**Hand-over after the visit to the parcel and e-commerce integrator**

They need a small mobile robot that carries totes and cartons between packing stations and buffer shelves. People walk these loads today. It must collect and set down loads without help. They will sell it in fleets; plan on 400 a year.

**Their site, fixed**
- Shelves are rows of six level tines at 64 mm pitch, each 15 to 20 mm wide. Tops are 520 mm above the floor and undersides 490 mm. Bays are open below and 600 mm wide.
- Totes measure 600 x 400 mm at the rim and 550 x 350 mm at the base. Carton bases go up to 500 x 440 mm.
- Coded labels on the floor give position.
- The sealed concrete is dusty, and dry apart from occasional damp mopping, with dips and joints up to 3 mm.
- Charging is at 48 V.

**Targets**
- Payload 30 kg, with its centre of mass up to 50 mm off centre and 150 mm above its base.
- 2 m/s loaded, starting and stopping at 1.5 m/s² without shedding the load.
- Loads keep their heading round corners, or are presented at 90° within 2 s.
- Pick-up or set-down stroke within 3 s.
- 8 hours per charge at an average of 85 W.
- At most 760 mm long and 55 kg. Everything must turn inside an 850 mm circle.
- It works in a fenced area. It needs a stop button on board and a radio stop from outside the fence. A dead robot must be pushable by hand.

**Money:** works cost under 9,000 dollars, and under 40,000 dollars for all tooling.

**Maker:** a mid-sized automation builder with its own machining, sheet-metal and assembly shops. Regular suppliers do castings, extrusions, plastics, rubber, gears, springs, weldments, coatings and electronics.

---

## What the shelf asks of the deck

The load sits on tines, so the carrier must pass between them: a comb of upright fins at the same 64 mm pitch. A 3.04 mm fin leaves a 61 mm gap, so a 20 mm tine has 20 mm free on each side.

| | Lowered | Raised 80 mm |
|---|---|---|
| Fin edge | 473 | 553 |
| Fin tips | 486 | 566 |
| Side plates | 505 | 585 |

Lowered, the tips pass 34 mm under the load and the side plates 15 mm. Raised, the fin edge is 33 mm above the tines. The highest screw heads on the pan then stand at 474 mm, 16 mm under the tines.

Five fins are 684 mm long and the outer two 596 mm, because the deck's corners are cut. A full 688 x 536 mm rectangle would sweep 872 mm; the cut one sweeps 736 mm.

## Keeping the load's heading

| Choice | Option | Verdict |
|---|---|---|
| Heading | Four driven roller wheels, moving sideways | Five servos with the lift; small rollers meet every floor joint |
| | **Two drive wheels and a turning deck** | Four servos, plain tyres |
| Lift | Scissor | At 15° it needs 471/tan 15° = 1.8 kN of push |
| | **Central ball screw, three rods** | Pushes the weight directly |
| Wheel contact | All wheels rigid | A dip under a drive wheel takes its grip |
| | Sprung drive wheels | Grip doesn't grow with payload |
| | **Rockers** | Grip follows the load |
| Base covers | Injection moulded | A tool for a 550 mm shell threatens the tooling limit |
| | **Thermoformed** | One forming tool makes both equal halves |

## Grip on an uneven floor

Each side has a rocker, with its drive wheel 90 mm ahead of the pivot and a rear caster 158 mm behind. Two more casters stand at the front of the chassis. For a central load, reckoned at the caster stems, the drive wheels take (248/338) x (158/248) = 47 %. The ±3° of travel allows 248·sin 3° = 13 mm between wheel and caster heights, against the floor's 3 mm.

With 45 kg of robot and 30 kg of load, 1.5 m/s² needs 113 N. That is 4.2 N·m at each 150 mm wheel, or about 4.5 with rolling resistance, and 4.7 at the 49 kg tallied below. The grip needed is 113/(0.47 x 75 x 9.81) = 0.33, before weight shifts.

The wheel doesn't hang on the gearbox. Its steel hub runs in two 6005 bearings 16 mm apart. At 200 N on the tyre, the outer one sees 200 x 33/16 = 410 N. A short floating spline passes only torque.

## Four driven axes

| Axis | Needed | Given |
|---|---|---|
| Each wheel | 4.7 N·m, 2 m/s | 6 N·m rated, 300 rpm = 2.36 m/s |
| Lift | 560 N | 700 N rated, 40 mm/s |
| Turn | 11 N·m | 14 N·m rated, 120°/s |

**Lift.** Load, deck and carriage are estimated at 48 kg, or 471 N. An off-centre load makes the bushings rub: 2 x 0.15 x 14.7 N·m/0.05 m = 88 N. A 0.32 N·m motor drives the 5 mm lead screw through a 2:1 belt. The three 16 mm rods carry plain bronze bushings 70 mm long, because tilt matters more here than low friction.

**Turn.** Load and deck have about 2.1 kg·m² of inertia. Reaching 120°/s in 0.4 s takes 11 N·m. The gearmotor gives 3 N·m through a 5:1 belt, before losses. A four-point slewing ring of 200 mm bore takes the tilt and leaves room inside for a slip ring.

All four motors have brakes, so the deck stays up in a power cut.

## The deck as a beam

The pan overhangs its hub by 229 mm. A flat 3.04 mm sheet with half the payload at its end would droop 150 x 229³/(3 x 70,000 x 1,255) = 6.8 mm. Each 85 mm fin adds 155,600 mm⁴, so the fins serve as the deck's beams and the sheet can stay thin. Their tips rise 13 mm, 8 mm above a flat base lying on the fins' low teeth, and catch a load that starts to slide.

## What 400 a year buys

Cost points to the laser and the press brake. Milling is kept mainly for bearing seats, and moulds for side covers and tyres.

| Pieces | Material | Process and what it asks |
|---|---|---|
| Pan, fins, side plates, uprights, trays, panels | 5052 aluminium | Laser, most then bent; holes near some bends drilled afterwards |
| Floor plate, frame ring, carriage, turntable | 6061 | Laser, then fits bored or reamed |
| Wheel arms, pivot blocks, lift bridge | 6061 | Milled |
| Deck hub, wheel rims | 6061 | Turned, then milled or drilled |
| Caster bracket, bumper bracket, caster arms | S355 | Laser; brackets also bent |
| Wheel hubs | C45 | Turned and broached |
| Guide rods, pivot shafts | Hardened shaft steel | Ground stock with worked ends |
| Shell halves, shoulder cover, skirt | ABS | Thermoformed with 3° draft, routed |
| Side covers | ABS | Injection moulded |
| Tyres | Natural rubber | Moulded onto the rims |
| End windows | PC | Milled |
| Contact block; contacts | Acetal; copper | Milled; laser cut and nickel plated |

Motors, drives, bearings, ball screw, belts, casters, battery, sensors, safety relay and bellows are bought.

## Power, stopping and moving cables

A 48 V, 15 Ah pack hangs under the floor plate and plugs itself in as its tray goes up. Two 24 V converters separate the controls from the brakes. There is no fan to draw in dust; the uprights carry the servo drives and cool them. Whether that is enough inside the shell must still be worked out.

The panel button and the radio receiver act on one safety relay. The drives ramp down first: 2.36/1.5 = 1.6 s. After 2 s the relay cuts drive power and the brakes close. A knob opens both wheel brakes through Bowden cables, so a dead robot rolls.

Three cables follow the lift in a U of 55 mm radius, nearly eight diameters of the thickest. The deck's light-beam leads pass the slip ring, and their plugs mate as the deck is set on its guide pins. A bellows keeps dust from falling onto the screw and rods.

## Building and servicing

1. Fit the end brackets, camera and bench-built rockers under the floor plate.
2. Add the lift bridge with its screw and belt, then the rods, uprights and electronics.
3. Lower the carriage over the rods, then fit the frame ring, turntable and hub.
4. Fit the battery, covers and bellows; last, the complete deck, on eight M6 screws.

Fuses are reached behind the service panel; the isolator's knob stands out through it. The battery comes out from below, with the robot on a stand.

## Check against the brief

| Target | Verdict |
|---|---|
| Shelf and bay | Met: clearances above; 544 mm wide in 600 |
| Totes and cartons | Met: 661 mm between long fins' tips, 573 between short ones', 492 between side covers, for bases up to 550 long and 440 wide |
| 30 kg payload | Axis forces met by calculation; stability to be tested |
| 2 m/s | Met: 2.36 m/s |
| 1.5 m/s² without shedding | To be tested; needs friction of 0.15 under the load, and about 0.4 at the tyres when braking with its centre forward |
| 90° in 2 s | Met by calculation: about 1.2 s |
| Lift stroke in 3 s | Met: 80/40 = 2 s, plus short ramps |
| 8 h at 85 W | Not shown even when new: 720/85 = 8.5 h only if the whole rated capacity can be drawn, which the supplier must confirm; missed once the battery has lost 6 % |
| 760 mm; 850 mm circle | Met: 688; 736, and 721 for a centred tote |
| 55 kg | Budget 45 kg; a tally by groups gives about 49. To be weighed |
| Floor dips of 3 mm | Met for the drive wheels by rocker travel; a front caster may hang free |
| 48 V charging, floor labels | Provided: two contacts underneath, a downward camera; to be tested |
| Stops, pushing by hand | Provided; to be tested |
| Dust, damp mopping | Not shown: the service panel's slots are open, so a filter or coated boards must be settled |
| Works cost, tooling | Not costed; to be priced against 9,000 and 40,000 dollars before release |

**Trade-offs I accept, and what is still open**
- Accelerating with a high, off-centre load moves the load's effective centre, taken at the height of the rocker pivots, back 50 + 0.153 x 633 = 147 mm and the whole robot's about 75 mm, against 90 mm to those pivots. With 6 N·m wheel brakes, a brake-only stop in reverse, at about 2.1 m/s², could lift the front casters until the rocker stops act. The wheel brakes therefore have 4 N·m: 2 x 4/(0.075 x 75) = 1.4 m/s², at the cost of a longer stop. Spring brakes are rated by their least torque, so the greatest that these give must still be checked. Of the 75 mm, 20 come from the load's offset and 55 from the acceleration, so the centre reaches the pivots at 1.5 x 70/55 = 1.9 m/s², or 5.3 N·m at each brake.
- On a twisted floor one front caster may hang free. How safely the robot then brakes in a bend on the other one has yet to be calculated.
- Someone at the panel has fingers near the lowered pan rim. It is 52 mm deep and ends 29 mm above the level of the cover; 16 mm more depth would leave 13 mm, a finger trap. ISO 13854 asks 25 mm for a finger, but 100 mm for a hand. This stays open, as the fence can't guard someone at the panel: a switch on its gate must keep lift and turn stopped while anyone is inside. The obstacle sensors are not safety scanners, and rely on the fence.
- The deck reaches 58 mm beyond the bumper bars, so it can strike first. The bars must be lengthened past it; the 760 mm limit leaves 36 mm at each end.
- A battery that has lost 6 % of its capacity no longer lasts the shift. Before release the buyer must say whether robots may top up at the dock during a shift; if not, the pack must grow by the loss allowed before it is replaced, and gets heavier.

The model that follows has the 15 Ah pack, not the larger one.

design.py (build123d, millimetres) builds the pieces and their assembly, and ends with product, the parts list, where each made piece names the folder of its shop programs. Its other words: bodies: what moves as one, the first standing still; joins: how the copies of a body hold; joints: a tree, each at 0 in the pose drawn; stops: copies that meet at the end of a range; couples: gears, screws, belts and cables; rolls: how it runs on the floor; cables: drawn only; order: each copy with the way it comes from, and how far; show: about six seconds of the product at work; along: threaded on before the wire is fixed; slings: cloth or cord fast to two bodies; carries: the load of its use; yearly: how many are made in a year; spec: the ratings, loads, sizes and flows of such a product; drives: what moves each axis; tools: tool points with their payload; unit: two parts of one bought reducer or screw. Part 1 of 4:

FILE: design.py
"""Warehouse tote-carrying mobile robot: two drive wheels on rockers, four casters, and a comb deck that lifts and turns."""

import functools
import math

from build123d import *


def sin(angle):
    return math.sin(math.radians(angle))


def cos(angle):
    return math.cos(math.radians(angle))


def tan(angle):
    return math.tan(math.radians(angle))


def polar(radius, angle):
    return (radius * cos(angle), radius * sin(angle))


def ring(radius, count, start=0):
    return [polar(radius, start + 360 * k / count) for k in range(count)]


def corners(x, y, about=(0, 0)):
    return [(about[0] + sx * x, about[1] + sy * y) for sx, sy in ((1, 1), (-1, 1), (-1, -1), (1, -1))]


def pitch_radius(teeth):
    return teeth * BELT_PITCH / math.tau


def belt_centres(length, large, small):
    """The distance between two toothed pulleys that a belt of this length takes."""
    big, little, centres = pitch_radius(large), pitch_radius(small), length / 4
    for _ in range(30):
        wrap = math.asin((big - little) / centres)
        centres = (length - math.pi * (big + little) - 2 * wrap * (big - little)) / (2 * math.cos(wrap))
    return round(centres, 1)


# ---- Stock and standards
THIN, SHEET, STEEL_SHEET, PLATE, FLOOR_T, HEAVY_PLATE = 2.28, 3.04, 3.42, 4.76, 6.35, 9.53
BOARD_T = 1.6
LEAD_IN = 0.5
EDGE_BREAK = 0.4  # on the cut edges of deck pan and side plates that a hand meets; smaller pieces are tumbled
DOWEL_SEAT = 5.98  # a press fit for a 6 m6 pin
GRIP = 0.97  # a rubber sleeve's bore, as a share of its bar
CLEAR = {3: 3.4, 4: 4.5, 5: 5.5, 6: 6.6, 8: 9, 10: 11}
PITCH = {3: 0.5, 4: 0.7, 5: 0.8, 6: 1, 8: 1.25, 10: 1.5}
COUNTERSINK = {4: 9, 5: 11.2}
NUTS = {4: (7, 3.2), 5: (8, 4.7), 8: (13, 6.8), 10: (16, 8.4)}  # across flats, height
M8_HEAD = 5.3
CLINCH = {4: (5.4, 7.9, 2), 5: (6.4, 8.7, 2), 6: (8.7, 11, 4)}  # shank, body, height
BELT_PITCH, BELT_T, PULLEY_PLAY, PULLEY_FLANGE = 5, 1.6, 0.8, 1.2  # HTD 5M
PITCH_LINE, GROOVE_D, GROOVE_SINK, TIP_R = 0.57, 3.2, 0.55, 0.48  # HTD 5M pulley teeth

# ---- Frame
FLOOR_TOP = 122
FLOOR_UNDER = FLOOR_TOP - FLOOR_T
FLOOR_R, FLOOR_END = 258, 245
WHEEL_NOTCH = (73, 229)
UPRIGHT_H, UPRIGHT_W, UPRIGHT_R, UPRIGHT_FLANGE = 175, 96, 172, 26
UPRIGHT_ANGLES = (45, 135, 225, 315)
UPRIGHT_FOOT_HOLES = [(-15, -32), (-15, 32)]
UPRIGHT_HEAD_HOLES = [(19, -32), (19, 32)]
TIE_HOLE, UPRIGHT_TIES = 5, [(y, z) for y in (-41, 41) for z in range(45, 146, 20)]  # for cable ties
RING_UNDER = FLOOR_TOP + UPRIGHT_H
RING_TOP = RING_UNDER + PLATE
RING_OUTLINE = [(229, 86), (176, 184)]
RING_WINDOW = (-184, 86, 70)
RING_LIGHTENING, RING_TIES = [(0, 142), (0, -142)], [(-21, 113), (-72, 148)]
GROMMETS, GROMMET_HOLE = [(-100, 72), (-100, -72)], 20

# ---- Shell and covers
SHELL_WALL, SHELL_DRAFT, SEAM = 3, 3, 0.8  # two equal halves, each drafted all over for its forming tool
SHELL_R, SHELL_LOW, SHELL_TOP = 277, 48, RING_TOP + SHELL_WALL
LEDGE, NOSE = 188, 269
PANEL_WALL, FLANK, RECESS = 219, 195, 111
FACET, CHEEK = (247, 75, 28.5), (140, FLANK, 58)  # a point of the top edge, and the heading of the face
END_WALL, END_STEP, END_STEP_TOP, END_STEP_W = 238, 251, 286, 76
POD, SHOULDER = ((200, 88), 64, 224, 34), ((146, 110), 96, 218, 36)  # centre, radius, top, edge radius
SIDE_HEM, HEM_RAMP, ARCH_R = 93, (120, 190), 85
END_HEM, END_GAP, END_GAP_CORNER = 100, 141, 9.5
SHELL_OPENING = 192
TOP_SCREWS = corners(214, 60) + corners(150, 166)
HEM_SCREW_ANGLES, HEM_SCREW_Z = (50, 130, 230, 310), 142
SHELL_BRACKET_W, SHELL_BRACKET_HOLES = 20, [(-22, 0), (-34, 0)]
COVER_WALL, COVER_FILLET = 2.5, 3
COVER_OUTLINE = [(230, 88), (177, 186), (138, 186), (96, 211)]
COLLAR_R, COLLAR_H = 188, 16  # the neck for the bellows' cuff
SKIRT_R, SKIRT_H, SKIRT_FLANGE, SKIRT_NOTCH = 217, 48, 243, (10, 6)  # the skirt's rim stays a finger's 25 off the cover (ISO 13854)
SKIRT_SCREWS = ring(234, 4, 45)
BELLOWS_R, BELLOWS_FOLDS, BELLOWS_WALL, CUFF = (194, 208), 6, 0.6, (7, 1)  # closes the lift over its whole stroke; the cuff's foot and wall
BELLOWS_FLANGE_T, BELLOWS_SCREWS, BAND = 4, ring(201, 6, 30), (9, 0.7)
GUARD_R, GUARD_BORE, GUARD_BELT_WAY = 211.5, 264, [(-70, 110), (-185, 40)]  # the skirt turns round the guard plate with a slot under 4 (ISO 13857)
GUARD_POST, GUARD_ARM, GUARD_ANGLES = 20, (160, 16), range(0, 360, 72)  # the reach and width of the turntable's arms that carry it
GUARD_POSTS = [polar(GUARD_ARM[0], angle) for angle in GUARD_ANGLES]
WINDOW_W, WINDOW_H, WINDOW_T, WINDOW_Z, WINDOW_FACE = 96, 32, 10, 144, 270
WINDOW_BEVEL, WINDOW_PILOT, WINDOW_SCREW, SENSOR_SCREW = 1, (2.3, 8), 37, 24
WINDOW_RELIEF = (6.5, 2.5)  # for the heads of the sensor's screws
RADOME, RADOME_T, RADOME_GAP = (36, 20), 3, 2.5  # a pocket leaves two half waves of wall at 60 GHz, half a wave from the radar's face
SENSOR_BRACKET_W, SENSOR_BRACKET_HOLES = 88, [(-27, -37), (-27, 37)]
BUMPER_D, BUMPER_Y, BUMPER_Z, BUMPER_X, BUMPER_BEND, BUMPER_THREAD = 8, 42, 93, (217, 282), 12, 22

# ---- Control panel
PANEL_W, PANEL_H, PANEL_Z, PANEL_OPENING = 206, 100, 245, (176, 88)
PANEL_SCREWS = corners(96, 34, (0, -2))
NUT_PLATE_H = 4.2  # nuts bonded in the shell let the panels come off from outside
DISPLAY, DISPLAY_AT = (76, 27), (-3, -2)
DISPLAY_SCREWS = corners(46.5, 27.5, DISPLAY_AT)  # the 2004 module: board 98 x 60, holes 93 x 55
STOP_AT, STOP_HOLE = (69, -16), 22.3
BUTTONS, BUTTON_HOLE = [(-72, 34), (-72, -35), (68, 22)], 10.2
BUTTON_L = 18
LAMPS, LAMP_HOLE = [(-72, 6), (-72, -8)], 5

# ---- Service panel, with the battery isolator and the brakes' hand release on a bracket behind it
VENTS = [(38, y) for y in range(-30, 31, 12)] + [(-38, -30), (-38, -18)]
KNOB_D, KNOB_OUT, KNOB_HOLE, KNOB_SCREW, KNOB_DROP = 28, 35, 32, 21, 38
KNOBS = [(-21, KNOB_DROP), (21, KNOB_DROP)]
ISOLATOR_DEPTH, ISOLATOR_STUDS, RELEASE_DEPTH = 42, [(-9, 0), (9, 0)], 46
RELEASE_SWITCH = 22
SERVICE_AT, SERVICE_BRACKET, SERVICE_BRACKET_HOLES = (47, 205), (86, 39, 67), [(-20, 31), (20, 31)]  # length, foot and leg

# ---- Drive unit: z runs out along the axle from the gearbox's face
WHEEL_D, WHEEL_W, RIM_D, WHEEL_IN = 150, 40, 112, 26
AXLE_Z, GEARBOX_Y = WHEEL_D / 2, 206
RIM_BORE, RIM_DISH, RIM_RIB, WEB_T = 100, 72, (128, 18), 5
ARM_T, ARM_HALF, NOSE_D, NOSE_END = 23, 30, 58, 42
# Each side's rocker carries its drive wheel and a rear caster, so the wheels take about half of any load, however the floor lies
PIVOT_X, SWING, EYE = -90, 3, 15
TAIL_UNDER, TAIL_END, TAIL_SCREWS = -24, -145, (-119, -136)
ARM_Y = GEARBOX_Y + ARM_T / 2
GEARBOX_PILOT, GEARBOX_SCREWS, GEARBOX_SHAFT, GEARBOX_SHOULDER, GEARBOX_REACH = 50, ring(35, 4, 45), 14, (18, 4), 35
GEARBOX_BEARING = (26, -4)
BEARING_BORE, BEARING_OD, BEARING_W, BEARING_GAP = 25, 47, 12, 4  # 6005
PILOT_H, PILOT_DEPTH = 3, 3.6
BEARING_IN = PILOT_H + 0.1 + BEARING_GAP  # the gearbox's pilot shuts the outer rings in, behind a spacer
BEARING_OUT = BEARING_IN + 2 * BEARING_W + BEARING_GAP
SEAL_BORE, SEAL_OD, SEAL_W = 30, 40, 5
HUB_START, HUB_FLANGE, HUB_FACE, HUB_END, HUB_FLANGE_D, HUB_CAP = 4, 43, 50, 59, 58, (20, 22)
WHEEL_SCREWS, RIM_WEB = ring(22, 4, 45), HUB_FACE - WHEEL_IN - WHEEL_W / 2
HUB_GROOVE_D, CLIP_GROOVE = 23.9, 1.3  # DIN 471
SPLINE_TEETH, SHAFT_SPLINE, HUB_SPLINE, SPLINE_PLAY = 12, (11.6, 13.8), (12, 14.2), 0.03  # DIN 5480 14 x 1 x 12: root and tip diameters, and the play at each flank
HUB_RELIEF = (20, 20)  # diameter and end: the hub passes over the gearbox's shoulder, and only its own bearings locate it
SHAFT_D, SHAFT_SEAT, CROSS_PIN = 16, 16.02, 6
BUSH_OD, BUSH_L, BUSH_FLANGE = 20, 20, 1.5
BLOCK_W, BLOCK_L, BLOCK_UNDER, BLOCK_FACE = 42, 44, 16, -1.8
SHIM_T, SHAFT_GROOVE = 1, (15.2, 1.1)  # DIN 988, DIN 471
SHIM_Z = BLOCK_FACE - BLOCK_L - BUSH_FLANGE - SHIM_T
SHAFT_ENDS = (SHIM_Z - 4, ARM_T + 1)
BLOCK_TOP = FLOOR_UNDER - AXLE_Z
BLOCK_THREAD, DOWEL_DEPTH = 13, 12
BLOCK_SCREWS, BLOCK_DOWELS = [(-14, -8), (14, -36)], [(14, -8), (-14, -34)]
STOP_PAD, BUMP_X, ROCKER_STOP = (12, 5), 13, (-194, 146)  # one pad over the wheel, and one on the caster arm under an adjusting bolt
MOTOR_PLUG_Y, MOTOR_WINDOW, RELEASE_STOP = 72, (56, 34), (-19, 42)

# ---- Casters
CASTER_X, CASTER_Y, CASTER_H, CASTER_D, CASTER_TRAIL = 248, 96, 72, 50, 28
CASTER_WEB, CASTER_FLANGE, CASTER_BRACKET_W, CASTER_EAR, CASTER_EDGE = 229, 192, 224, 16, 256
CASTER_SCREWS = [(205, y) for y in (-98, -22, 22, 98)]
BUMPER_BRACKET_W, BUMPER_SCREWS = 140, CASTER_SCREWS[1:3]
CASTER_ARM_T, CASTER_ARM_HOLE, CASTER_ARM_ROOT = FLOOR_T, 8.4, [(-139, 229), (-110, 229), (-110, 208), (-116, 202), (-116, 186)]
TAIL_TOP = CASTER_H - AXLE_Z
STOP_BOLT_FACE = CASTER_H + CASTER_ARM_T + STOP_PAD[1] + round((PIVOT_X - ROCKER_STOP[0] + STOP_PAD[0] / 2) * tan(SWING), 1)

# ---- Lift, heights with the deck lowered
STROKE, SCREW_D, SCREW_LEAD = 80, 16, 5
RODS, ROD_D, SPIGOT_D, SPIGOT_L = ring(112, 3), 16, 12, 4
POSTS, POST_D, POST_L, PILLAR_THREAD = corners(70, 52), 20, 119, 17
CARRIAGE_TOP, CARRIAGE_NOTCH, CARRIAGE_ARM = 205, (-47, 27), (-128, -64, -88)
CARRIAGE_UNDER = CARRIAGE_TOP - HEAVY_PLATE
BUSHING_D, BUSHING_L, BUSHING_FLANGE = 28, 70, 6  # plain bushes, as ball bushings of this size bear too little of the load's tilt
FLANGE_R = 19
FLANGE_SCREWS = ring(FLANGE_R, 4, 45)
NUT_D, NUT_FLANGE = 28, 10  # SFU1605, screwed on by four of its six holes
BRIDGE_X, BRIDGE_HALF, BRIDGE_H, BRIDGE_LEG, BRIDGE_ROOF, BRIDGE_STEP = (-98, 60), 50, 53, 14, 20, (-45, 28)
BRIDGE_TOP, BRIDGE_CORNER = FLOOR_TOP + BRIDGE_H, 4
LEG_Y = BRIDGE_HALF - BRIDGE_LEG / 2
BRIDGE_SCREWS, BRIDGE_DOWELS = corners(42, LEG_Y, (7, 0)), [(-18, LEG_Y), (34, -LEG_Y)]
THRUST_BORE, THRUST_OD, THRUST_W, LOCKNUT_H = 12, 28, 16, 8  # 7001 pair
RETAINER_D, RETAINER_SCREWS = 52, ring(20, 4)
LIFT_TEETH, LIFT_BELT, LIFT_BELT_W, LIFT_BELT_Z = (40, 20), 300, 9, 132  # the slack belt comes out under its pulleys
LIFT_MOTOR_X = -belt_centres(LIFT_BELT, *LIFT_TEETH)
LIFT_MOTOR_Z = FLOOR_TOP + BRIDGE_STEP[1] + PLATE
LIFT_MOTOR_SCREWS, LIFT_PLATE_SLOTS = ring(23, 4, 45), corners(13, LEG_Y)
LOW_SENSOR, HIGH_SENSOR, SENSOR_HOLES = (44, 0), (15, 84), [(-5, -10), (5, -10)]
TARGET_DROP = 4  # a bolt under the carriage, set to stand 3 over the low sensor

# ---- Deck turn, heights with the deck lowered
TABLE_UNDER, TABLE_R, TABLE_EARS = CARRIAGE_TOP + POST_L, 130, (-174, 27, 44)
TABLE_TOP = TABLE_UNDER + HEAVY_PLATE
TABLE_LIGHTENING = [(0, 62, 62), (0, -62, 62), (-58, 0, 56)]
SLEW_BORE, SLEW_TRACK, SLEW_OD, SLEW_H = 200, 228, 256, 20
SLEW_OUTER_SCREWS, SLEW_INNER_SCREWS = ring(121, 8, 22.5), ring(106.5, 8, 11.25)
DECK_HUB_UNDER = TABLE_TOP + SLEW_H
TURN_TEETH, TURN_BELT, TURN_BELT_W, TURN_BELT_Z = (150, 30), 820, 15, 357
TURN_MOTOR_X = -belt_centres(TURN_BELT, *TURN_TEETH)
TURN_MOTOR_SCREWS, TURN_PLATE_SLOTS = ring(17, 4, 45), corners(8, 34, (3, 0))
DECK_PULLEY_H, DECK_HUB_TOP_R, DECK_HUB_ROOM, DECK_HUB_WEB, DECK_HUB_SPIGOT = 20, 115, 96, 9, 3
DECK_HUB_WINDOWS, DECK_HUB_WINDOW_D, DECK_HUB_GROOVE, DECK_HUB_SINK = corners(52, 44), 44, (10, 6), 6.5
GUIDE_PINS, GUIDE_HOLE = [(80, -30), (-80, 30)], 6.2  # they lead the comb onto the hub before its plugs meet their sockets
SLIP_RING_SCREWS, SLIP_RING_NECK, INDEX_AT = ring(17.5, 3), 16, (55, 0)
TURN_PLUG_DROP = 64

# ---- The carriage's three cables hang in a U between two clamps, one on the carriage and one under the frame ring
LOOP_X, LOOP_R, LOOP_CABLES = TURN_MOTOR_X + 6, 55, {"turn motor": (6, 7), "slip ring": (-2, 3), "index sensor": (-7, 3)}  # place in the clamp, and diameter
CLAMP, CLAMP_Z, CLAMP_SCREWS = (42, 10, 12), 34, [(-16, 0), (16, 0)]
LOOP_FACE = LOOP_R + CLAMP[2] / 2
LOOP_LEGS = (84, 68)  # the most that each leg hangs straight; the U between them keeps its radius of 8 diameters over the whole stroke
LOOP_BRACKET, LOOP_BRACKET_HOLES = (80, 23, 41), [(-51, 16), (-31, 16)]  # length, foot and leg

# ---- Deck, heights with it lowered
PAN_UNDER, PAN_RIM = 385, 52  # the lowered rim stays a finger's 25 above the cover's level (ISO 13854)
PAN_RELIEF, PAN_EAR_DROP = 2, 1  # each bend stops short of its corner, and its flange widens below it
PAN_TOP = PAN_UNDER + SHEET
PAN_CORNERS = [(344, 130), (245, 268)]
PAN_SCREWS = ring(105, 8, 22.5)
LEAD_Y, LEAD_WINDOW_D, LEAD_NOSE, LEAD_SOCKET_SCREW, LEAD_PLUG_SCREW = 42, 32, (12, 8), 21, 9  # the light beams' plugs mate as the comb is set on the hub
LEADS = [(0, -LEAD_Y), (0, LEAD_Y)]
LEAD_SOCKET_SCREWS, LEAD_PLUG_SCREWS = corners(LEAD_SOCKET_SCREW, LEAD_Y), corners(LEAD_PLUG_SCREW, LEAD_Y)
FIN_PITCH, FIN_H, FIN_FOOT, FIN_HOLE = 64, 85, 22, 15  # each fin is screwed down by a folded foot
FIN_TIP, FIN_BUMP = (10, 19), (154, 3, 18, 5)  # length and rise; place, steep side, long side and rise; both before rounding
LONG_FIN, SHORT_FIN = 684, 596
LONG_FIN_ROWS, SHORT_FIN_ROWS = [(-2, 0), (-1, 180), (0, 0), (1, 0), (2, 180)], [(-3, 0), (3, 180)]  # row, and the way its foot points
SIDE_L, SIDE_H, SIDE_T, SIDE_FOOT, SIDE_CORNER = 490, 117, 22, 18.5, 10
SIDE_Y = PAN_CORNERS[1][1] - SHEET
SIDE_SCREWS, SIDE_HOLE = (-200, -70, 70, 200), 9.5
SIDE_WALL, SIDE_BEVEL, SIDE_GAP = 2.5, (92, 8), 0.8
SIDE_BOSSES, SIDE_RIBS = corners(218, 28, (0, 52)), (-135, -45, 45, 135)  # inside the side cover
BEAMS, BEAM_Z, BEAM_WINDOW, BEAM_SCREWS = (-168, -56, 56, 168), 100, 10, (-112, 112)

# ---- Supply and controls
BATTERY, BATTERY_X, BATTERY_UNDER, BATTERY_PLUG, BATTERY_WINDOW = (140, 250, 60), 119, 46, (84, 80), (30, 40)
BATTERY_NOSE, DOCK_H, DOCK_SCREWS = (18, 30, 12), 20, [(-21, 0), (21, 0)]  # the pack's plug rises so far into a connector on the floor plate, and leaves it as the pack is lowered
BATTERY_PLUG_H = FLOOR_TOP + BATTERY_NOSE[2] - BATTERY_UNDER
BATTERY_PAD = 11  # squeezed by an eighth under the floor plate
TRAY_FLANGE, TRAY_LIP, TRAY_SCREWS = 150, 20, corners(48, 142, (BATTERY_X, 0))
HANGER_X, HANGER_L, HANGER_HALF, HANGER_UNDER, HANGER_SCREWS = -158, 60, 56, 56, corners(18, 70)
CONTACT, CONTACT_Y, CONTACT_SCREW, CONTACT_SINK, CONTACT_BLOCK = (50, 22), 26, 14, 2, (60, 88, 14)
CONTACT_BLOCK_SCREWS = [(-18, 0), (18, 0)]
CONTACT_SLEEVE_D, CONTACT_SLEEVE_HOLE = 7, 7.2  # brass sleeves take the screws' pull, so that no plastic lies between a contact and its lug
CAMERA_SCREWS, LIGHT_SCREWS, LIGHT_D, LIGHT_HOLE, LIGHT_POSTS = [(-13, -13), (13, 13)], corners(24, 14), 70, 20, (20, 10)
CAMERA_WINDOW_T = 3
POWER_BOARD, POWER_AT, POWER_TURN = (112, 140), (0, 170), -90  # its fuses lie just inside the service panel
CONTROL_BOARD, CONTROL_AT, CONTROL_TURN = (80, 130), (0, -157), 90
POWER_SOCKETS = {"battery": (-14, -56), "contactor": (29, -39), "charge": (45.5, -18), "dock": (48, -4), "computer": (-12, 62), "link": (18, 62),
                 "turn": (-20, -32), "lift": (-20, -18), "right wheel": (-20, -4), "left wheel": (-20, 10),
                 **{f"{name} brake": (-48, -31 - 8 * k) for k, name in enumerate(("left wheel", "right wheel", "lift", "turn"))}}
CONTROL_SOCKETS = {"relay": (-31, -44), "display": (-31, -25), "panel": (-31, -2.5), "rear sensor": (-31, 21), "index": (-31, 34), "deck": (-31, 48),
                   "front sensor": (31, -50), "computer": (31, -38.5), "link": (31, -22), "battery": (31, -4), "low": (31, 9), "high": (31, 20.5), "light": (31, 31.5),
                   "drive": (31, 41), "charge": (31, 50.5), "front bus": (0, -58), "rear bus": (0, 58)}
LIGHT_SOCKET = (-28, 0)
BOARD_INSET, BOARD_POST = 5, 10
BOARD_TOP = FLOOR_TOP + BOARD_POST + BOARD_T
DRIVE_Z, DRIVE_SCREWS = 93, [(0, -53), (0, 53)]
COMPUTER_AT, COMPUTER_TURN, COMPUTER_SCREWS, ANTENNAS = (178, 0), -90, corners(59, 20), [(-40, 26), (40, 26)]
CONTACTORS, CONTACTOR_SCREWS = [(-192, 56), (-192, -56)], [(0, -26), (0, 26)]
CONTACTOR_TERMINALS = [(-10, 0, 50), (10, 0, 50), (0, 13, 49)]  # two studs and the coil's plug
RELAY_X, RELAY_W, RELAY_STEPS = -224, 22.5, [(99, 78), (74, 98), (50, 115)]  # length and height of each tier of terminals, and of the front
RAIL, RAIL_L, RAIL_SCREWS, RAIL_STOP_W = (35, 27, 7.5, 1), 39, [(-11, 0), (11, 0)], 6  # EN 60715: over the lips, over the base, height and wall
RAIL_TOP = FLOOR_TOP + RAIL[2]
RECEIVER, RECEIVER_AT, RECEIVER_SCREWS, RECEIVER_ANTENNA = (60, 110, 32), (178, 0), [(0, -63), (0, 63)], (18, 0)
IMU_AT, IMU_SCREWS = (84, -80), [(-17, 0), (17, 0)]
LEAD_CLIPS = [(0, side * y) for side in (-1, 1) for y in (130, 168, 202)]  # keep the light beams' leads off the turn belt and the collar
CARRIAGE_SADDLE = (-95, -35)

# ---- Harness tray: a perforated shelf round the lift, to which the fixed cables are tied
SHELF_POST, SHELF_POSTS = 40, [(x, side * y) for x, y in ((122, 46), (46, 102), (-88, 104), (-118, 30)) for side in (-1, 1)]
SHELF_TOP = FLOOR_TOP + SHELF_POST + THIN
SHELF_OUTLINE = [(138, 94), (74, 158), (74, 112), (-38, 112), (-38, 79), (-74, 79), (-74, 158), (-130, 102)]
SHELF_WINDOW, SHELF_MOTOR_WAY, SHELF_PLUG_WAY, SHELF_HOLES, SHELF_PITCH = (-102, 64, 54), (-27, 45, 96), (30, 36), (36, 26), (15, 17)

BASE = (Align.CENTER, Align.CENTER, Align.MIN)
HUNG = (Align.CENTER, Align.CENTER, Align.MAX)
CUT = Mode.SUBTRACT


# ---------------------------------------------------------------- Features

def shifted(points, by, angle=0):
    return [(by[0] + x * cos(angle) - y * sin(angle), by[1] + x * sin(angle) + y * cos(angle)) for x, y in points]


def both_ends(points):
    return [*points, *shifted(points, (0, 0), 180)]


def all_round(quarter):
    """A closed outline from the corners of its first quarter."""
    half = [*quarter, *((-x, y) for x, y in reversed(quarter))]
    return both_ends(half)


def board_holes(size):
    return corners(size[0] / 2 - BOARD_INSET, size[1] / 2 - BOARD_INSET)


def fin_holes(length):
    return [(k * (length / 2 - 30), FIN_HOLE - SHEET / 2) for k in (-1, -0.4, 0.4, 1)]


def holes(points, d, depth=None, on=Plane.XY):
    """Holes into the plane, or right through."""
    with Locations(*(on.location * Pos(*p) for p in points)):
        if depth:
            Cylinder(d / 2, depth, align=HUNG, mode=CUT)
        else:
            Cylinder(d / 2, 1000, mode=CUT)


def tapped(points, d, depth, on):
    """Blind threads, drilled three pitches deeper."""
    holes(points, d, depth, on)
    holes(points, round(d - PITCH[d], 1), depth + 3 * PITCH[d], on)


def countersunk(points, d, top):
    """For ISO 10642 heads."""
    with Locations(*((x, y, top) for x, y in points)):
        CounterSinkHole(CLEAR[d] / 2, COUNTERSINK[d] / 2, counter_sink_angle=90)


def lead_in(points, d, on):
    with Locations(*(on.location * Pos(*p) for p in points)):
        Cone(d / 2, d / 2 + LEAD_IN, LEAD_IN, align=HUNG, mode=CUT)


def pegs(points, d, low, high):
    with Locations(*((x, y, low) for x, y in points)):
        Cylinder(d / 2, high - low, align=BASE)


def slab(length, width, low, high, radius=0, at=(0, 0), mode=Mode.ADD):
    with BuildSketch(Plane.XY.offset(low)) as plan:
        with Locations(at):
            RectangleRounded(length, width, radius) if radius else Rectangle(length, width)
    extrude(plan.sketch, high - low, mode=mode)


def turned(*profile):
    """Revolves (radius, z) corners about z."""
    with BuildSketch(Plane.XZ) as section:
        Polygon(*profile, align=None)
    revolve(section.sketch, Axis.Z)


def rounded(points, radius, wide=(), wide_radius=0):
    """An outline with round corners; those numbered in wide take the larger radius."""
    with BuildSketch() as outline:
        Polygon(*points, align=None)
        for k, corner in enumerate(points):
            fillet(outline.vertices().sort_by_distance(corner)[0], wide_radius if k in wide else radius)
    return outline.sketch


def folded(points, t):
    """The section of a sheet whose middle runs through the points, bent at a radius of one thickness."""
    with BuildSketch() as section:
        with BuildLine():
            FilletPolyline(*points, radius=1.5 * t)
        trace(line_width=t)
    return section.sketch


def angle_bracket(left, right, foot, leg):
    """An L along x: its foot lies on z = 0 toward +y, and its leg rises behind y = 0."""
    extrude(Plane.YZ.offset(left) * folded([(foot, SHEET / 2), (SHEET / 2, SHEET / 2), (SHEET / 2, leg)], SHEET), right - left)


def level(z):
    return Plane.XY.offset(z)


def under(z):
    """A face that looks down, with x and y as seen from above but y reversed."""
    return Plane((0, 0, z), x_dir=(1, 0, 0), z_dir=(0, 0, -1))


def mirrored(points):
    return [(x, -y) for x, y in points]


def toothed(teeth, bore):
    """Round grooves, which flare out over the tips' radii."""
    radius, step, half = pitch_radius(teeth) - PITCH_LINE, 360 / teeth, GROOVE_D / 2
    groove, tip = Vector(radius - GROOVE_SINK, 0), radius - TIP_R
    apart = math.degrees(math.acos((groove.X ** 2 + tip ** 2 - (half + TIP_R) ** 2) / (2 * groove.X * tip)))
    x, y, _ = groove + (Vector(polar(tip, apart)) - groove).normalized() * half
    with BuildLine() as tooth:
        RadiusArc(polar(radius, -apart), (x, -y), -TIP_R)
        ThreePointArc((x, -y), (groove.X - half, 0), (x, y))
        RadiusArc((x, y), polar(radius, apart), -TIP_R)
        CenterArc((0, 0), radius, apart, step - 2 * apart)
    with BuildSketch() as wheel:
        make_face([edge.rotate(Axis.Z, k * step) for k in range(teeth) for edge in tooth.edges()])
        Circle(bore / 2, mode=CUT)
    return wheel.sketch


# ---------------------------------------------------------------- Shell

def leaning(x, y, z, heading, lean):
    return Plane((x, y, z), z_dir=(cos(heading) * cos(lean), sin(heading) * cos(lean), sin(lean)))


def four_ways(x, y, z, heading, lean):
    ways = [(x, y, heading), (-x, y, 180 - heading), (-x, -y, 180 + heading), (x, -y, -heading)]
    return [(a, b, z, h, lean) for a, b, h in (ways if x and y else ways[::2])]


def four(shape):
    pair = [shape, shape.mirror(Plane.YZ)]
    return pair + [s.mirror(Plane.XZ) for s in pair]


def shell_radius(z, inset=0):
    return SHELL_R - inset - (z - SHELL_LOW) * tan(SHELL_DRAFT)


def drum(radius, top, edge, inset):
    """A drafted round body with a rounded shoulder."""
    low, top, less = SHELL_LOW - 30, top - inset, SHELL_R - radius + inset
    with BuildPart() as body:
        with BuildSketch(Plane.XZ) as section:
            Polygon((0, low), (shell_radius(low, less), low), (shell_radius(top, less), top), (0, top), align=None)
            fillet(section.vertices().group_by(Axis.Y)[-1].sort_by(Axis.X)[-1], edge - inset)
        revolve(axis=Axis.Z)
    return body.part


def block(sides, top, edge, inset, low=LEDGE - 12):
    """A piece of the upper drum between leaning faces, with all its edges rounded."""
    with BuildPart() as body:
        with Locations((0, 0, low)):
            Cone(shell_radius(low, inset + 1), shell_radius(top - inset, inset + 1), top - inset - low, align=BASE)
        for side in sides:
            split(bisect_by=leaning(*side).offset(-inset), keep=Keep.BOTTOM)
        fillet([e for e in body.edges() if e.center().Z > low + 1], edge - inset)
    return body.part


@functools.cache
def skin(inset):
    """The whole base as one solid, less a wall of this thickness."""
    top, draft = SHELL_TOP, SHELL_DRAFT
    cheek_face = (*CHEEK[:2], top, CHEEK[2], 14)
    core = block(four_ways(*FACET[:2], top, FACET[2], draft) + four_ways(END_WALL, 0, top, 0, draft) + four_ways(0, FLANK, top, 90, 8), top, 7, inset)
    housing = block(four_ways(0, PANEL_WALL, top, 90, draft) + four_ways(*cheek_face) + four_ways(145, 0, top, 0, 0), top, 7, inset)
    cheek = block([cheek_face, (RECESS, 225, LEDGE, 170, draft), (0, 170, top, -90, 0), (170, 0, top, 0, 0)], top - 9, 5, inset)
    step = block([(END_STEP, 0, END_STEP_TOP, 0, draft), (200, 0, top, 180, 0), (END_STEP, END_STEP_W, top, 70, draft), (END_STEP, -END_STEP_W, top, -70, draft)], END_STEP_TOP, 6, inset)
    rib = block([(NOSE - 5, 0, LEDGE, 0, 6), (220, 0, top, 180, 0), (250, 8, top, 80, draft), (250, -8, top, -80, draft)], top - 8, 6, inset)
    pod, shoulder = (drum(*sizes, inset).moved(Pos(*centre)) for centre, *sizes in (POD, SHOULDER))
    with BuildPart() as body:
        add(drum(SHELL_R, LEDGE, 7, inset))
        for shape in [core, housing, *four(cheek), *four(step)[:2], *four(rib)[:2], *four(pod), *four(shoulder)]:
            add(shape)
        for side in four_ways(NOSE, 0, WINDOW_Z, 0, draft):
            split(bisect_by=leaning(*side).offset(-inset), keep=Keep.BOTTOM)
    return body.part


PANEL_SEAT = Pos(0, -PANEL_WALL - (SHELL_TOP - PANEL_Z) * tan(SHELL_DRAFT), PANEL_Z) * Rot(90 - SHELL_DRAFT, 0, 0)


def hem_seat(angle):
    """Where a hem screw's head bears on the shell."""
    return Rot(0, 0, angle) * Pos(shell_radius(HEM_SCREW_Z), 0, HEM_SCREW_Z) * Rot(0, 90 - SHELL_DRAFT, 0)


def side_trim():
    """The hem's ramps and the wheel arch, seen from the side."""
    near, far = HEM_RAMP
    run = (far - near) / (SIDE_HEM - SHELL_LOW) * 20
    with BuildSketch() as trim:
        Polygon((-far - run, SHELL_LOW - 20), (far + run, SHELL_LOW - 20), (near, SIDE_HEM), (-near, SIDE_HEM), align=None)
        fillet(trim.vertices().group_by(Axis.Y)[-1], 20)
        with Locations((0, AXLE_Z)):
            Circle(ARCH_R)
    return trim.sketch


def end_trim():
    """The caster gap and the window, seen from the end."""
    with BuildSketch() as trim:
        with Locations((0, END_HEM - 40)):
            RectangleRounded(2 * END_GAP, 80, END_GAP_CORNER)
        with Locations((0, WINDOW_Z)):
            RectangleRounded(WINDOW_W + 2, WINDOW_H + 2, 14)
    return trim.sketch


def panel_opening():
    with BuildSketch() as opening:
        with Locations((0, PANEL_Z)):
            RectangleRounded(*PANEL_OPENING, 10)
    return opening.sketch


def make_shell_half():
    with BuildPart() as shell:
        add(skin(0))
        add(skin(SHELL_WALL), mode=CUT)
        split(bisect_by=Plane.XZ.offset(SEAM / 2))
        split(bisect_by=level(SHELL_LOW))
        extrude(Plane.XZ.offset(170) * side_trim(), 130, mode=CUT)
        extrude(Plane.XZ.offset(200) * panel_opening(), 40, mode=CUT)
        extrude(Plane.YZ * end_trim(), 300, both=True, mode=CUT)
        holes([(0, 0)], 2 * SHELL_OPENING, 2 * SHELL_WALL, level(SHELL_TOP))
        holes(TOP_SCREWS, CLEAR[5], 2 * SHELL_WALL, level(SHELL_TOP))
        holes(PANEL_SCREWS, CLEAR[5], 2 * SHELL_WALL + 1, Plane(PANEL_SEAT).offset(1))
        for angle in HEM_SCREW_ANGLES[2:]:
            holes([(0, 0)], CLEAR[5], 2 * SHELL_WALL + 1, Plane(hem_seat(angle)).offset(1))
    return shell.part


def hat(radius, height, flange):
    """A formed collar on a flat flange: its inside radius at the root."""
    wall = COVER_WALL / cos(SHELL_DRAFT)
    at = lambda z, out: (radius + out - z * tan(SHELL_DRAFT), z)
    with BuildPart() as collar:
        with BuildSketch(Plane.XZ) as section:
            Polygon(at(0, 0), (flange, 0), (flange, COVER_WALL), at(COVER_WALL, wall), at(height, wall), at(height, 0), align=None)
            fillet(section.vertices().sort_by_distance(at(COVER_WALL, wall))[0], COVER_FILLET)
            fillet(section.vertices().sort_by_distance(at(0, 0))[0], COVER_FILLET + COVER_WALL)
        revolve(axis=Axis.Z)
    return collar.part


def cover_outline():
    return rounded(all_round(COVER_OUTLINE), 12)


def make_shoulder_cover():
    with BuildPart() as cover:
        add(hat(COLLAR_R, COLLAR_H, SHELL_R))
        extrude(cover_outline(), COLLAR_H, mode=Mode.INTERSECT)
        holes(TOP_SCREWS, CLEAR[5])
    return cover.part


def make_deck_skirt():
    """Drawn flange down, as it is formed; two notches pass the light beams' leads."""
    with BuildPart() as skirt:
        add(hat(SKIRT_R, SKIRT_H, SKIRT_FLANGE))
        slab(SKIRT_NOTCH[0], 3 * SKIRT_FLANGE, 0, SKIRT_NOTCH[1], mode=CUT)
        holes(SKIRT_SCREWS, CLEAR[5])
    return skirt.part


def make_guard_plate():
    """Rides on the turntable inside the skirt, and carries the bellows; it lifts off over the turn belt."""
    with BuildPart() as plate:
        with BuildSketch():
            Circle(GUARD_R)
            Circle(GUARD_BORE / 2, mode=CUT)
            add(rounded([*GUARD_BELT_WAY, *mirrored(GUARD_BELT_WAY[::-1])], 12), mode=CUT)
        extrude(amount=THIN)
        holes(GUARD_POSTS + BELLOWS_SCREWS, CLEAR[3])
    return plate.part


HEM_STANDOFF = SHELL_WALL + 0.2
SHELL_BRACKET_R = shell_radius(FLOOR_TOP, HEM_STANDOFF)


def make_shell_bracket():
    rise, middle = HEM_SCREW_Z - FLOOR_TOP + 9, -SHEET / 2 / cos(SHELL_DRAFT)
    lean = lambda z: (middle - z * tan(SHELL_DRAFT), z)
    with BuildPart() as bracket:
        extrude(Plane.XZ * folded([(SHELL_BRACKET_HOLES[1][0] - 7, SHEET / 2), lean(SHEET / 2), lean(rise)], SHEET), SHELL_BRACKET_W / 2, both=True)
        holes(SHELL_BRACKET_HOLES, CLEAR[4])
        holes([(0, 0)], CLINCH[4][0], 10, Plane(Pos(-SHELL_BRACKET_R, 0, -FLOOR_TOP) * hem_seat(0)))
    return bracket.part


def panel_blank():
    with BuildPart() as panel:
        slab(PANEL_W, PANEL_H, 0, THIN, 6)
        holes(PANEL_SCREWS, CLEAR[4])
    return panel.part


def make_control_panel():
    with BuildPart() as panel:
        add(panel_blank())
        slab(DISPLAY[0] + 1, DISPLAY[1] + 1, 0, THIN, 1, DISPLAY_AT, CUT)
        holes(DISPLAY_SCREWS, CLEAR[3])
        holes([STOP_AT], STOP_HOLE)
        holes(BUTTONS, BUTTON_HOLE)
        holes(LAMPS, LAMP_HOLE)
    return panel.part


def make_service_panel():
    """Closes the far side, with slots that air the drives; it comes off over the two knobs."""
    with BuildPart() as panel:
        add(panel_blank())
        with BuildSketch():
            with Locations(*VENTS):
                SlotOverall(64, 4)
        extrude(amount=THIN, mode=CUT)
        holes([(-SERVICE_AT[0] - x, RING_UNDER - drop - PANEL_Z) for x, drop in KNOBS], KNOB_HOLE)
    return panel.part


KNOB_SCREWS = [(x, z + side * KNOB_SCREW) for x, z in KNOBS for side in (-1, 1)]


def make_service_bracket():
    length, foot, leg = SERVICE_BRACKET
    with BuildPart() as bracket:
        angle_bracket(-length / 2, length / 2, foot, leg)
        holes(SERVICE_BRACKET_HOLES, CLEAR[4])
        holes(KNOBS, KNOB_HOLE, on=Plane.XZ)
        holes(KNOB_SCREWS, CLEAR[4], on=Plane.XZ)
    return bracket.part


def make_end_window():
    with BuildPart() as window:
        slab(WINDOW_W, WINDOW_H, 0, WINDOW_T, 13)
        chamfer(window.edges().group_by(Axis.Z)[-1], WINDOW_BEVEL)
        holes([(-WINDOW_SCREW, 0), (WINDOW_SCREW, 0)], *WINDOW_PILOT, under(0))
        holes([(-SENSOR_SCREW, 0), (SENSOR_SCREW, 0)], *WINDOW_RELIEF, under(0))
        slab(*RADOME, 0, WINDOW_T - RADOME_T, 5, mode=CUT)
    return window.part


def make_sensor_bracket():
    rise = WINDOW_Z - FLOOR_TOP
    face = Plane.YZ.offset(1)
    with BuildPart() as bracket:
        extrude(Plane.XZ * folded([(SENSOR_BRACKET_HOLES[0][0] - 7, THIN / 2), (-THIN / 2, THIN / 2), (-THIN / 2, rise + 14)], THIN), SENSOR_BRACKET_W / 2, both=True)
        with BuildSketch(face):
            with Locations((0, rise)):
                RectangleRounded(34, 14, 3)
        extrude(amount=-THIN - 2, mode=CUT)
        holes([(y, rise) for y in (-WINDOW_SCREW, -SENSOR_SCREW, SENSOR_SCREW, WINDOW_SCREW)], CLEAR[3], on=face)
        holes(SENSOR_BRACKET_HOLES, CLEAR[4])
        slab(40, RAIL[1] + 4, 0, THIN, 3, (-35, 0), CUT)  # room for the relay's rail
    return bracket.part


def make_bumper_bar():
    reach = BUMPER_X[1] - BUMPER_X[0]
    with BuildPart() as bar:
        with BuildLine():
            FilletPolyline((0, -BUMPER_Y), (reach, -BUMPER_Y), (reach, BUMPER_Y), (0, BUMPER_Y), radius=BUMPER_BEND)
        with BuildSketch(Plane.YZ):
            with Locations((-BUMPER_Y, 0)):
                Circle(BUMPER_D / 2)
        sweep()
    return bar.part


# ---------------------------------------------------------------- Frame

def on_uprights(points):
    return [p for angle in UPRIGHT_ANGLES for p in shifted(points, polar(UPRIGHT_R, angle), angle)]


def on_pivot_blocks(points):
    return shifted(both_ends([(x, -GEARBOX_Y - BLOCK_FACE - z) for x, z in points]), (PIVOT_X, 0))


SHELL_BRACKET_SCREWS = [p for angle in HEM_SCREW_ANGLES for p in shifted(SHELL_BRACKET_HOLES, polar(SHELL_BRACKET_R, angle), angle)]
SENSOR_BRACKET_SCREWS = both_ends(shifted(SENSOR_BRACKET_HOLES, (WINDOW_FACE - WINDOW_T, 0)))
BOARD_SCREWS = shifted(board_holes(POWER_BOARD), POWER_AT, POWER_TURN) + shifted(board_holes(CONTROL_BOARD), CONTROL_AT, CONTROL_TURN)
COMPUTER_POSTS = shifted(COMPUTER_SCREWS, COMPUTER_AT, COMPUTER_TURN)
UNIT_SCREWS = shifted(DOCK_SCREWS, BATTERY_PLUG) + shifted(IMU_SCREWS, IMU_AT) + [p for at in CONTACTORS for p in shifted(CONTACTOR_SCREWS, at)]
STOP_BOLTS = [*mirrored([ROCKER_STOP]), ROCKER_STOP]
LOOP_SCREWS = [(LOOP_X - x, LOOP_FACE + y) for x, y in LOOP_BRACKET_HOLES]
DOWELS = BRIDGE_DOWELS + on_pivot_blocks(BLOCK_DOWELS)


def dowel_slots():
    """The second dowel of each pair stands in a slot that points at the first."""
    with BuildSketch() as slots:
        for (ax, ay), (bx, by) in zip(DOWELS[::2], DOWELS[1::2]):
            with Locations((bx, by)):
                SlotCenterToCenter(2, 6, rotation=math.degrees(math.atan2(by - ay, bx - ax)))
    return slots.sketch


def make_floor_plate():
    with BuildPart() as plate:
        with BuildSketch() as plan:
            Circle(FLOOR_R)
            Rectangle(2 * FLOOR_END, 2 * FLOOR_R + 2, mode=Mode.INTERSECT)
            with Locations(*both_ends([(0, WHEEL_NOTCH[1] + 25)])):
                RectangleRounded(2 * WHEEL_NOTCH[0], 50, 5, mode=CUT)
            with Locations(*both_ends([(0, MOTOR_PLUG_Y)])):
                RectangleRounded(*MOTOR_WINDOW, 8, mode=CUT)
            with Locations(BATTERY_PLUG):
                RectangleRounded(*BATTERY_WINDOW, 6, mode=CUT)
        extrude(amount=FLOOR_T)
        holes(GROMMETS, GROMMET_HOLE)
        holes(RODS, SPIGOT_D)
        holes(DOWELS[::2], 6)
        extrude(dowel_slots(), FLOOR_T, mode=CUT)
        holes(CASTER_SCREWS + shifted(BUMPER_SCREWS, (0, 0), 180) + on_pivot_blocks(BLOCK_SCREWS), CLEAR[6])
        holes(STOP_BOLTS, 8)
        holes(on_uprights(UPRIGHT_FOOT_HOLES) + BRIDGE_SCREWS + TRAY_SCREWS + shifted(HANGER_SCREWS, (HANGER_X, 0)), 5)
        holes(SHELL_BRACKET_SCREWS + SENSOR_BRACKET_SCREWS + UNIT_SCREWS + shifted(RAIL_SCREWS, (RELAY_X, 0)), 4)
        holes(BOARD_SCREWS + COMPUTER_POSTS + SHELF_POSTS + CAMERA_SCREWS + LIGHT_SCREWS, 3)
    return plate.part


def make_upright():
    """A Z whose web also cools one servo drive."""
    middle = SHEET / 2
    with BuildPart() as upright:
        line = [(-UPRIGHT_FLANGE, middle), (middle, middle), (middle, UPRIGHT_H - middle), (SHEET + UPRIGHT_FLANGE, UPRIGHT_H - middle)]
        extrude(Plane.XZ * folded(line, SHEET), UPRIGHT_W / 2, both=True)
        holes(UPRIGHT_FOOT_HOLES, CLEAR[5])
        holes(UPRIGHT_HEAD_HOLES, CLINCH[5][0])
        holes(shifted(DRIVE_SCREWS, (0, DRIVE_Z)), CLINCH[4][0], on=Plane.YZ)
        holes(UPRIGHT_TIES, TIE_HOLE, on=Plane.YZ)
    return upright.part


def make_frame_ring():
    left, right, half = RING_WINDOW
    with BuildPart() as plate:
        extrude(rounded(all_round(RING_OUTLINE), 12), PLATE)
        slab(right - left, 2 * half, 0, PLATE, 16, ((left + right) / 2, 0), CUT)
        for at in RING_LIGHTENING:
            slab(130, 44, 0, PLATE, 16, at, CUT)
        slab(56, 110, 0, PLATE, 16, (168, 0), CUT)
        holes(RODS, SPIGOT_D)
        holes(RING_TIES, TIE_HOLE)
        countersunk(on_uprights(UPRIGHT_HEAD_HOLES), 5, PLATE)
        holes(TOP_SCREWS + LOOP_SCREWS + shifted(mirrored(SERVICE_BRACKET_HOLES), SERVICE_AT) + shifted(RECEIVER_SCREWS, RECEIVER_AT), 4)
        holes(shifted(mirrored(SENSOR_HOLES), HIGH_SENSOR, 90), 3)
    return plate.part


def make_harness_tray():
    (left, right, half), (back, front, reach), (rod_hole, lead_hole) = SHELF_WINDOW, SHELF_MOTOR_WAY, SHELF_HOLES
    window = [(right, half), (front, half), (front, reach), (back, reach), (back, half), (left, half)]
    with BuildPart() as tray:
        with BuildSketch() as plan:
            add(rounded([*SHELF_OUTLINE, *mirrored(SHELF_OUTLINE[::-1])], 6))
            add(rounded([*window, *mirrored(window[::-1])], 5), mode=CUT)
            with Locations(BATTERY_PLUG, IMU_AT):
                RectangleRounded(*SHELF_PLUG_WAY, 8, mode=CUT)
            with Locations(RODS[0]):
                Circle(rod_hole / 2, mode=CUT)
            with Locations(*GROMMETS):
                Circle(lead_hole / 2, mode=CUT)
            with Locations(*SHELF_POSTS):
                Circle(CLEAR[3] / 2, mode=CUT)
        extrude(amount=THIN)
        face = plan.faces()[0]
        grid = [at.position for at in GridLocations(*SHELF_PITCH, 19, 19)]
        holes([(p.X, p.Y) for p in grid if face.is_inside(p) and min(wire.distance_to(p) for wire in face.wires()) > TIE_HOLE + 1], TIE_HOLE)
    return tray.part


def make_loop_bracket():
    """Drawn from its clamp's middle."""
    length, foot, leg = LOOP_BRACKET
    with BuildPart() as bracket:
        angle_bracket(CLAMP[0] / 2 - length, CLAMP[0] / 2, foot, leg)
        holes(LOOP_BRACKET_HOLES, CLEAR[4])
        holes(shifted(CLAMP_SCREWS, (0, CLAMP_Z)), CLEAR[4], on=Plane.XZ)
    return bracket.part


def end_bracket(width, lip, screws):
    """A Z that holds a bumper bar, drawn from its web's outer face and the casters' seat."""
    t, rise = STEEL_SHEET, FLOOR_UNDER - CASTER_H
    with BuildPart() as bracket:
        line = [(CASTER_FLANGE - CASTER_WEB, rise - t / 2), (-t / 2, rise - t / 2), (-t / 2, t / 2), (lip - CASTER_WEB, t / 2)]
        extrude(Plane.XZ * folded(line, t), width / 2, both=True)
        holes(shifted(screws, (-CASTER_WEB, 0)), CLINCH[6][0])
        holes([(y, BUMPER_Z - CASTER_H) for y in (-BUMPER_Y, BUMPER_Y)], CLEAR[BUMPER_D], on=Plane.YZ)
    return bracket.part


def make_caster_bracket():
    """Carries the front casters."""
    stem = CASTER_X - CASTER_WEB
    with BuildPart() as bracket:
        add(end_bracket(CASTER_BRACKET_W, CASTER_X + CASTER_EAR, CASTER_SCREWS))
        with BuildSketch():
            with Locations((stem - 100, 0)):
                Rectangle(200, CASTER_BRACKET_W)
                Rectangle(2 * (100 + CASTER_EDGE - CASTER_X), 2 * CASTER_Y)
            with Locations((stem, -CASTER_Y), (stem, CASTER_Y)):
                Circle(CASTER_EAR)
        extrude(amount=FLOOR_UNDER - CASTER_H, mode=Mode.INTERSECT)
        holes([(stem, -CASTER_Y), (stem, CASTER_Y)], CLEAR[10])
    return bracket.part


def make_bumper_bracket():
    """Stands between the rear casters, which ride on the rockers."""
    return end_bracket(BUMPER_BRACKET_W, CASTER_EDGE, BUMPER_SCREWS)


def hanging(half, flange, depth):
    """The section of a hat that hangs from the floor plate, from its inside half width."""
    wall, top = half + THIN / 2, depth - THIN / 2
    return folded([(-flange, top), (-wall, top), (-wall, THIN / 2), (wall, THIN / 2), (wall, top), (flange, top)], THIN)


def make_battery_tray():
    length, width = BATTERY[0] / 2 + 1, BATTERY[1] / 2 + 1
    lip = length + THIN / 2
    with BuildPart() as tray:
        extrude(Plane.YZ * hanging(width, TRAY_FLANGE, FLOOR_UNDER - BATTERY_UNDER + THIN), length - THIN, both=True)
        extrude(Plane.XZ * folded([(-lip, TRAY_LIP), (-lip, THIN / 2), (lip, THIN / 2), (lip, TRAY_LIP)], THIN), width - 3 * THIN, both=True)
        holes(shifted(TRAY_SCREWS, (-BATTERY_X, 0)), CLEAR[5])
        for y in (-55, 55):
            slab(80, 70, 0, THIN, 12, (0, y), CUT)
    return tray.part

def make_charge_hanger():
    with BuildPart() as hanger:
        extrude(Plane.YZ * hanging(HANGER_HALF - THIN, HANGER_SCREWS[0][1] + 9, FLOOR_UNDER - HANGER_UNDER), HANGER_L / 2, both=True)
        holes(HANGER_SCREWS, CLEAR[5])
        holes(CONTACT_BLOCK_SCREWS, CLEAR[4])
        for y in (-CONTACT_Y, CONTACT_Y):
            slab(46, 22, 0, THIN, 8, (0, y), CUT)
    return hanger.part


def make_contact_block():
    """Drawn with its contacts' pockets up."""
    length, width, height = CONTACT_BLOCK
    with BuildPart() as block_:
        slab(length, width, 0, height, 5)
        for y in (-CONTACT_Y, CONTACT_Y):
            slab(CONTACT[0] + 0.6, CONTACT[1] + 0.6, height - CONTACT_SINK, height, 5, (0, y), CUT)
        holes(corners(CONTACT_SCREW, CONTACT_Y), CONTACT_SLEEVE_HOLE)
        holes(CONTACT_BLOCK_SCREWS, 4)
    return block_.part


def make_charge_contact():
    with BuildPart() as contact:
        slab(*CONTACT, 0, PLATE, 5)
        countersunk(both_ends([(CONTACT_SCREW, 0)]), 4, PLATE)
    return contact.part


def make_camera_window():
    with BuildPart() as window:
        Cylinder(LIGHT_D / 2, CAMERA_WINDOW_T, align=BASE)
        holes(LIGHT_SCREWS, CLEAR[3])
    return window.part


def board(size):
    with BuildPart() as laminate:
        slab(*size, 0, BOARD_T, 3)
        holes(board_holes(size), 3.2)
    return laminate.part


def make_power_board():
    return board(POWER_BOARD)


def make_control_board():
    return board(CONTROL_BOARD)


def make_ring_light():
    with BuildPart() as laminate:
        Cylinder(LIGHT_D / 2, BOARD_T, align=BASE)
        holes([(0, 0)], LIGHT_HOLE)
        holes(LIGHT_SCREWS, 3.2)
    return laminate.part


# ---------------------------------------------------------------- Drive unit

TAIL_FACE = Plane((0, TAIL_TOP, ARM_T / 2), x_dir=(1, 0, 0), z_dir=(0, 1, 0))
BLOCK_TOP_FACE = Plane((0, BLOCK_TOP, 0), x_dir=(1, 0, 0), z_dir=(0, 1, 0))


def make_wheel_arm():
    """The right rocker's beam, cross-pinned to its pivot shaft (ISO 8752); the caster arm is screwed onto its tail."""
    half, eye, back = ARM_HALF, [(PIVOT_X, 0)], PIVOT_X - EYE + 1
    outline = [(TAIL_END, TAIL_TOP), (TAIL_END, TAIL_UNDER), (-52, TAIL_UNDER), (-half - 4, -half - 2), (half + 4, -half - 2),
               (half + 4, half), (-half - 2, half), (-56, EYE), (back, EYE), (back, TAIL_TOP)]
    with BuildPart() as arm:
        extrude(rounded(outline, 5.5, (0, 1), 2), ARM_T)
        Cylinder(NOSE_D / 2, NOSE_END, align=BASE)
        holes([(0, 0)], SEAL_OD)
        holes([(0, 0)], BEARING_OD, BEARING_OUT, under(0))
        holes([(0, 0)], GEARBOX_PILOT, PILOT_DEPTH, under(0))
        holes(eye, SHAFT_SEAT)
        holes(GEARBOX_SCREWS, CLEAR[5])
        holes([(x, 0) for x in TAIL_SCREWS], 8, on=TAIL_FACE)
        holes(eye, CROSS_PIN, on=TAIL_FACE)
        lead_in([(0, 0)], GEARBOX_PILOT, under(0))
        lead_in([(0, 0)], BEARING_OD, under(PILOT_DEPTH))
        lead_in([(0, 0)], SEAL_OD, level(NOSE_END))
        lead_in(eye, SHAFT_SEAT, under(0))
    return arm.part


def make_left_wheel_arm():
    with BuildPart() as arm:
        add(make_wheel_arm())
        mirror(about=Plane.YZ, mode=Mode.REPLACE)
    return arm.part


def make_caster_arm():
    """The left one, as it lies under the floor plate; the right one is the same, turned over."""
    stem = (-CASTER_X, CASTER_Y)
    ear = shifted(corners(CASTER_EAR, CASTER_EAR)[1:3][::-1], stem, 45)
    with BuildPart() as arm:
        extrude(rounded([*ear, *CASTER_ARM_ROOT][::-1], 3, (5, 6), CASTER_EAR - 1), CASTER_ARM_T)
        holes([stem], CLEAR[10])
        holes([(x, ARM_Y) for x in TAIL_SCREWS], CASTER_ARM_HOLE)
    return arm.part


def make_pivot_block():
    """Drawn from the shaft's axis in the face toward the arm."""
    with BuildPart() as block_:
        with BuildSketch():
            with Locations((0, (BLOCK_TOP - BLOCK_UNDER) / 2)):
                Rectangle(BLOCK_W, BLOCK_TOP + BLOCK_UNDER)
        extrude(amount=-BLOCK_L)
        chamfer(block_.edges().filter_by(Axis.Z).group_by(Axis.Y)[0], 8)
        holes([(0, 0)], BUSH_OD)
        lead_in([(0, 0)], BUSH_OD, level(0))
        lead_in([(0, 0)], BUSH_OD, under(-BLOCK_L))
        tapped(mirrored(BLOCK_SCREWS), 6, BLOCK_THREAD, BLOCK_TOP_FACE)
        holes(mirrored(BLOCK_DOWELS), DOWEL_SEAT, DOWEL_DEPTH, BLOCK_TOP_FACE)
    return block_.part


def pivot_shaft_blank():
    (low, high), (groove, width), r, c = SHAFT_ENDS, SHAFT_GROOVE, SHAFT_D / 2, 2 * LEAD_IN
    with BuildPart() as shaft:
        turned((0, low), (r - c, low), (r, low + c), (r, SHIM_Z - width), (groove / 2, SHIM_Z - width), (groove / 2, SHIM_Z), (r, SHIM_Z), (r, high - c), (r - c, high), (0, high))
    return shaft.part


def make_pivot_shaft():
    """A stub of ground shafting, on which one rocker turns in the two bushes of its block."""
    with BuildPart() as shaft:
        add(pivot_shaft_blank())
        holes([(0, ARM_T / 2)], CROSS_PIN, on=Plane.XZ)
    return shaft.part


def spline(root, tip, play=0):
    """The corners of a DIN 5480 spline; its involute flanks are drawn straight."""
    middle, lean = (SHAFT_SPLINE[1] + HUB_SPLINE[0]) / 4, 30 - 90 / SPLINE_TEETH
    flank = [(d / 2, math.pi * middle / SPLINE_TEETH / 2 + play / cos(lean) - (d / 2 - middle) * tan(lean)) for d in (tip, root)]
    return [p for k in range(SPLINE_TEETH) for p in shifted([*mirrored(flank[::-1]), *flank], (0, 0), 360 * k / SPLINE_TEETH)]


def wheel_hub_blank():
    seat, seal, flange, groove, c = BEARING_BORE / 2, SEAL_BORE / 2, HUB_FLANGE_D / 2, HUB_GROOVE_D / 2, LEAD_IN
    bore, cap, floor, relief, mouth = HUB_SPLINE[0] / 2, HUB_CAP[0] / 2, HUB_END - HUB_CAP[1], HUB_RELIEF[0] / 2, HUB_RELIEF[1]
    with BuildPart() as hub:
        turned((relief, HUB_START), (seat - c, HUB_START), (seat, HUB_START + c), (seat, BEARING_IN - CLIP_GROOVE), (groove, BEARING_IN - CLIP_GROOVE), (groove, BEARING_IN), (seat, BEARING_IN),
               (seat, BEARING_OUT), (seal - c, BEARING_OUT), (seal, BEARING_OUT + 1), (seal, HUB_FLANGE), (flange, HUB_FLANGE), (flange, HUB_FACE), (seal - 0.02, HUB_FACE),
               (seal - 0.02, HUB_END - c), (seal - 0.02 - c, HUB_END), (cap, HUB_END), (cap, floor), (bore, floor), (bore, mouth + 3 * c), (bore + 3 * c, mouth), (relief, mouth))
    return hub.part


def make_wheel_hub():
    """Held in its bearings by a DIN 471 circlip. The gearbox's shaft floats in its short greased spline, and passes only torque."""
    with BuildPart() as hub:
        add(wheel_hub_blank())
        with BuildSketch():
            Polygon(*spline(*HUB_SPLINE, SPLINE_PLAY), align=None)
        extrude(amount=HUB_END, mode=CUT)
        holes(WHEEL_SCREWS, 5)
    return hub.part


def tube(bore, outside, length):
    with BuildPart() as sleeve:
        Cylinder(outside / 2, length, align=BASE)
        holes([(0, 0)], bore)
    return sleeve.part


def make_inner_spacer():
    return tube(BEARING_BORE + 0.2, 30, BEARING_GAP)


def make_outer_spacer():
    return tube(42, BEARING_OD - 0.2, BEARING_GAP)


def rim_blank():
    outer, rib, half, bore, web, c = RIM_D / 2, RIM_RIB[0] / 2, WHEEL_W / 2, RIM_BORE / 2, RIM_WEB, LEAD_IN
    with BuildPart() as rim:
        turned((SEAL_BORE / 2 + c, web), (bore, web), (bore, -half), (outer, -half), (outer, -RIM_RIB[1] / 2), (rib, -RIM_RIB[1] / 2), (rib, RIM_RIB[1] / 2), (outer, RIM_RIB[1] / 2),
               (outer, half), (bore - 2, half), (bore - 5, half - 6), (RIM_DISH / 2, web + WEB_T), (SEAL_BORE / 2, web + WEB_T), (SEAL_BORE / 2, web + c))
    return rim.part


def make_wheel_rim():
    with BuildPart() as rim:
        add(rim_blank())
        holes(WHEEL_SCREWS, CLEAR[5])
    return rim.part
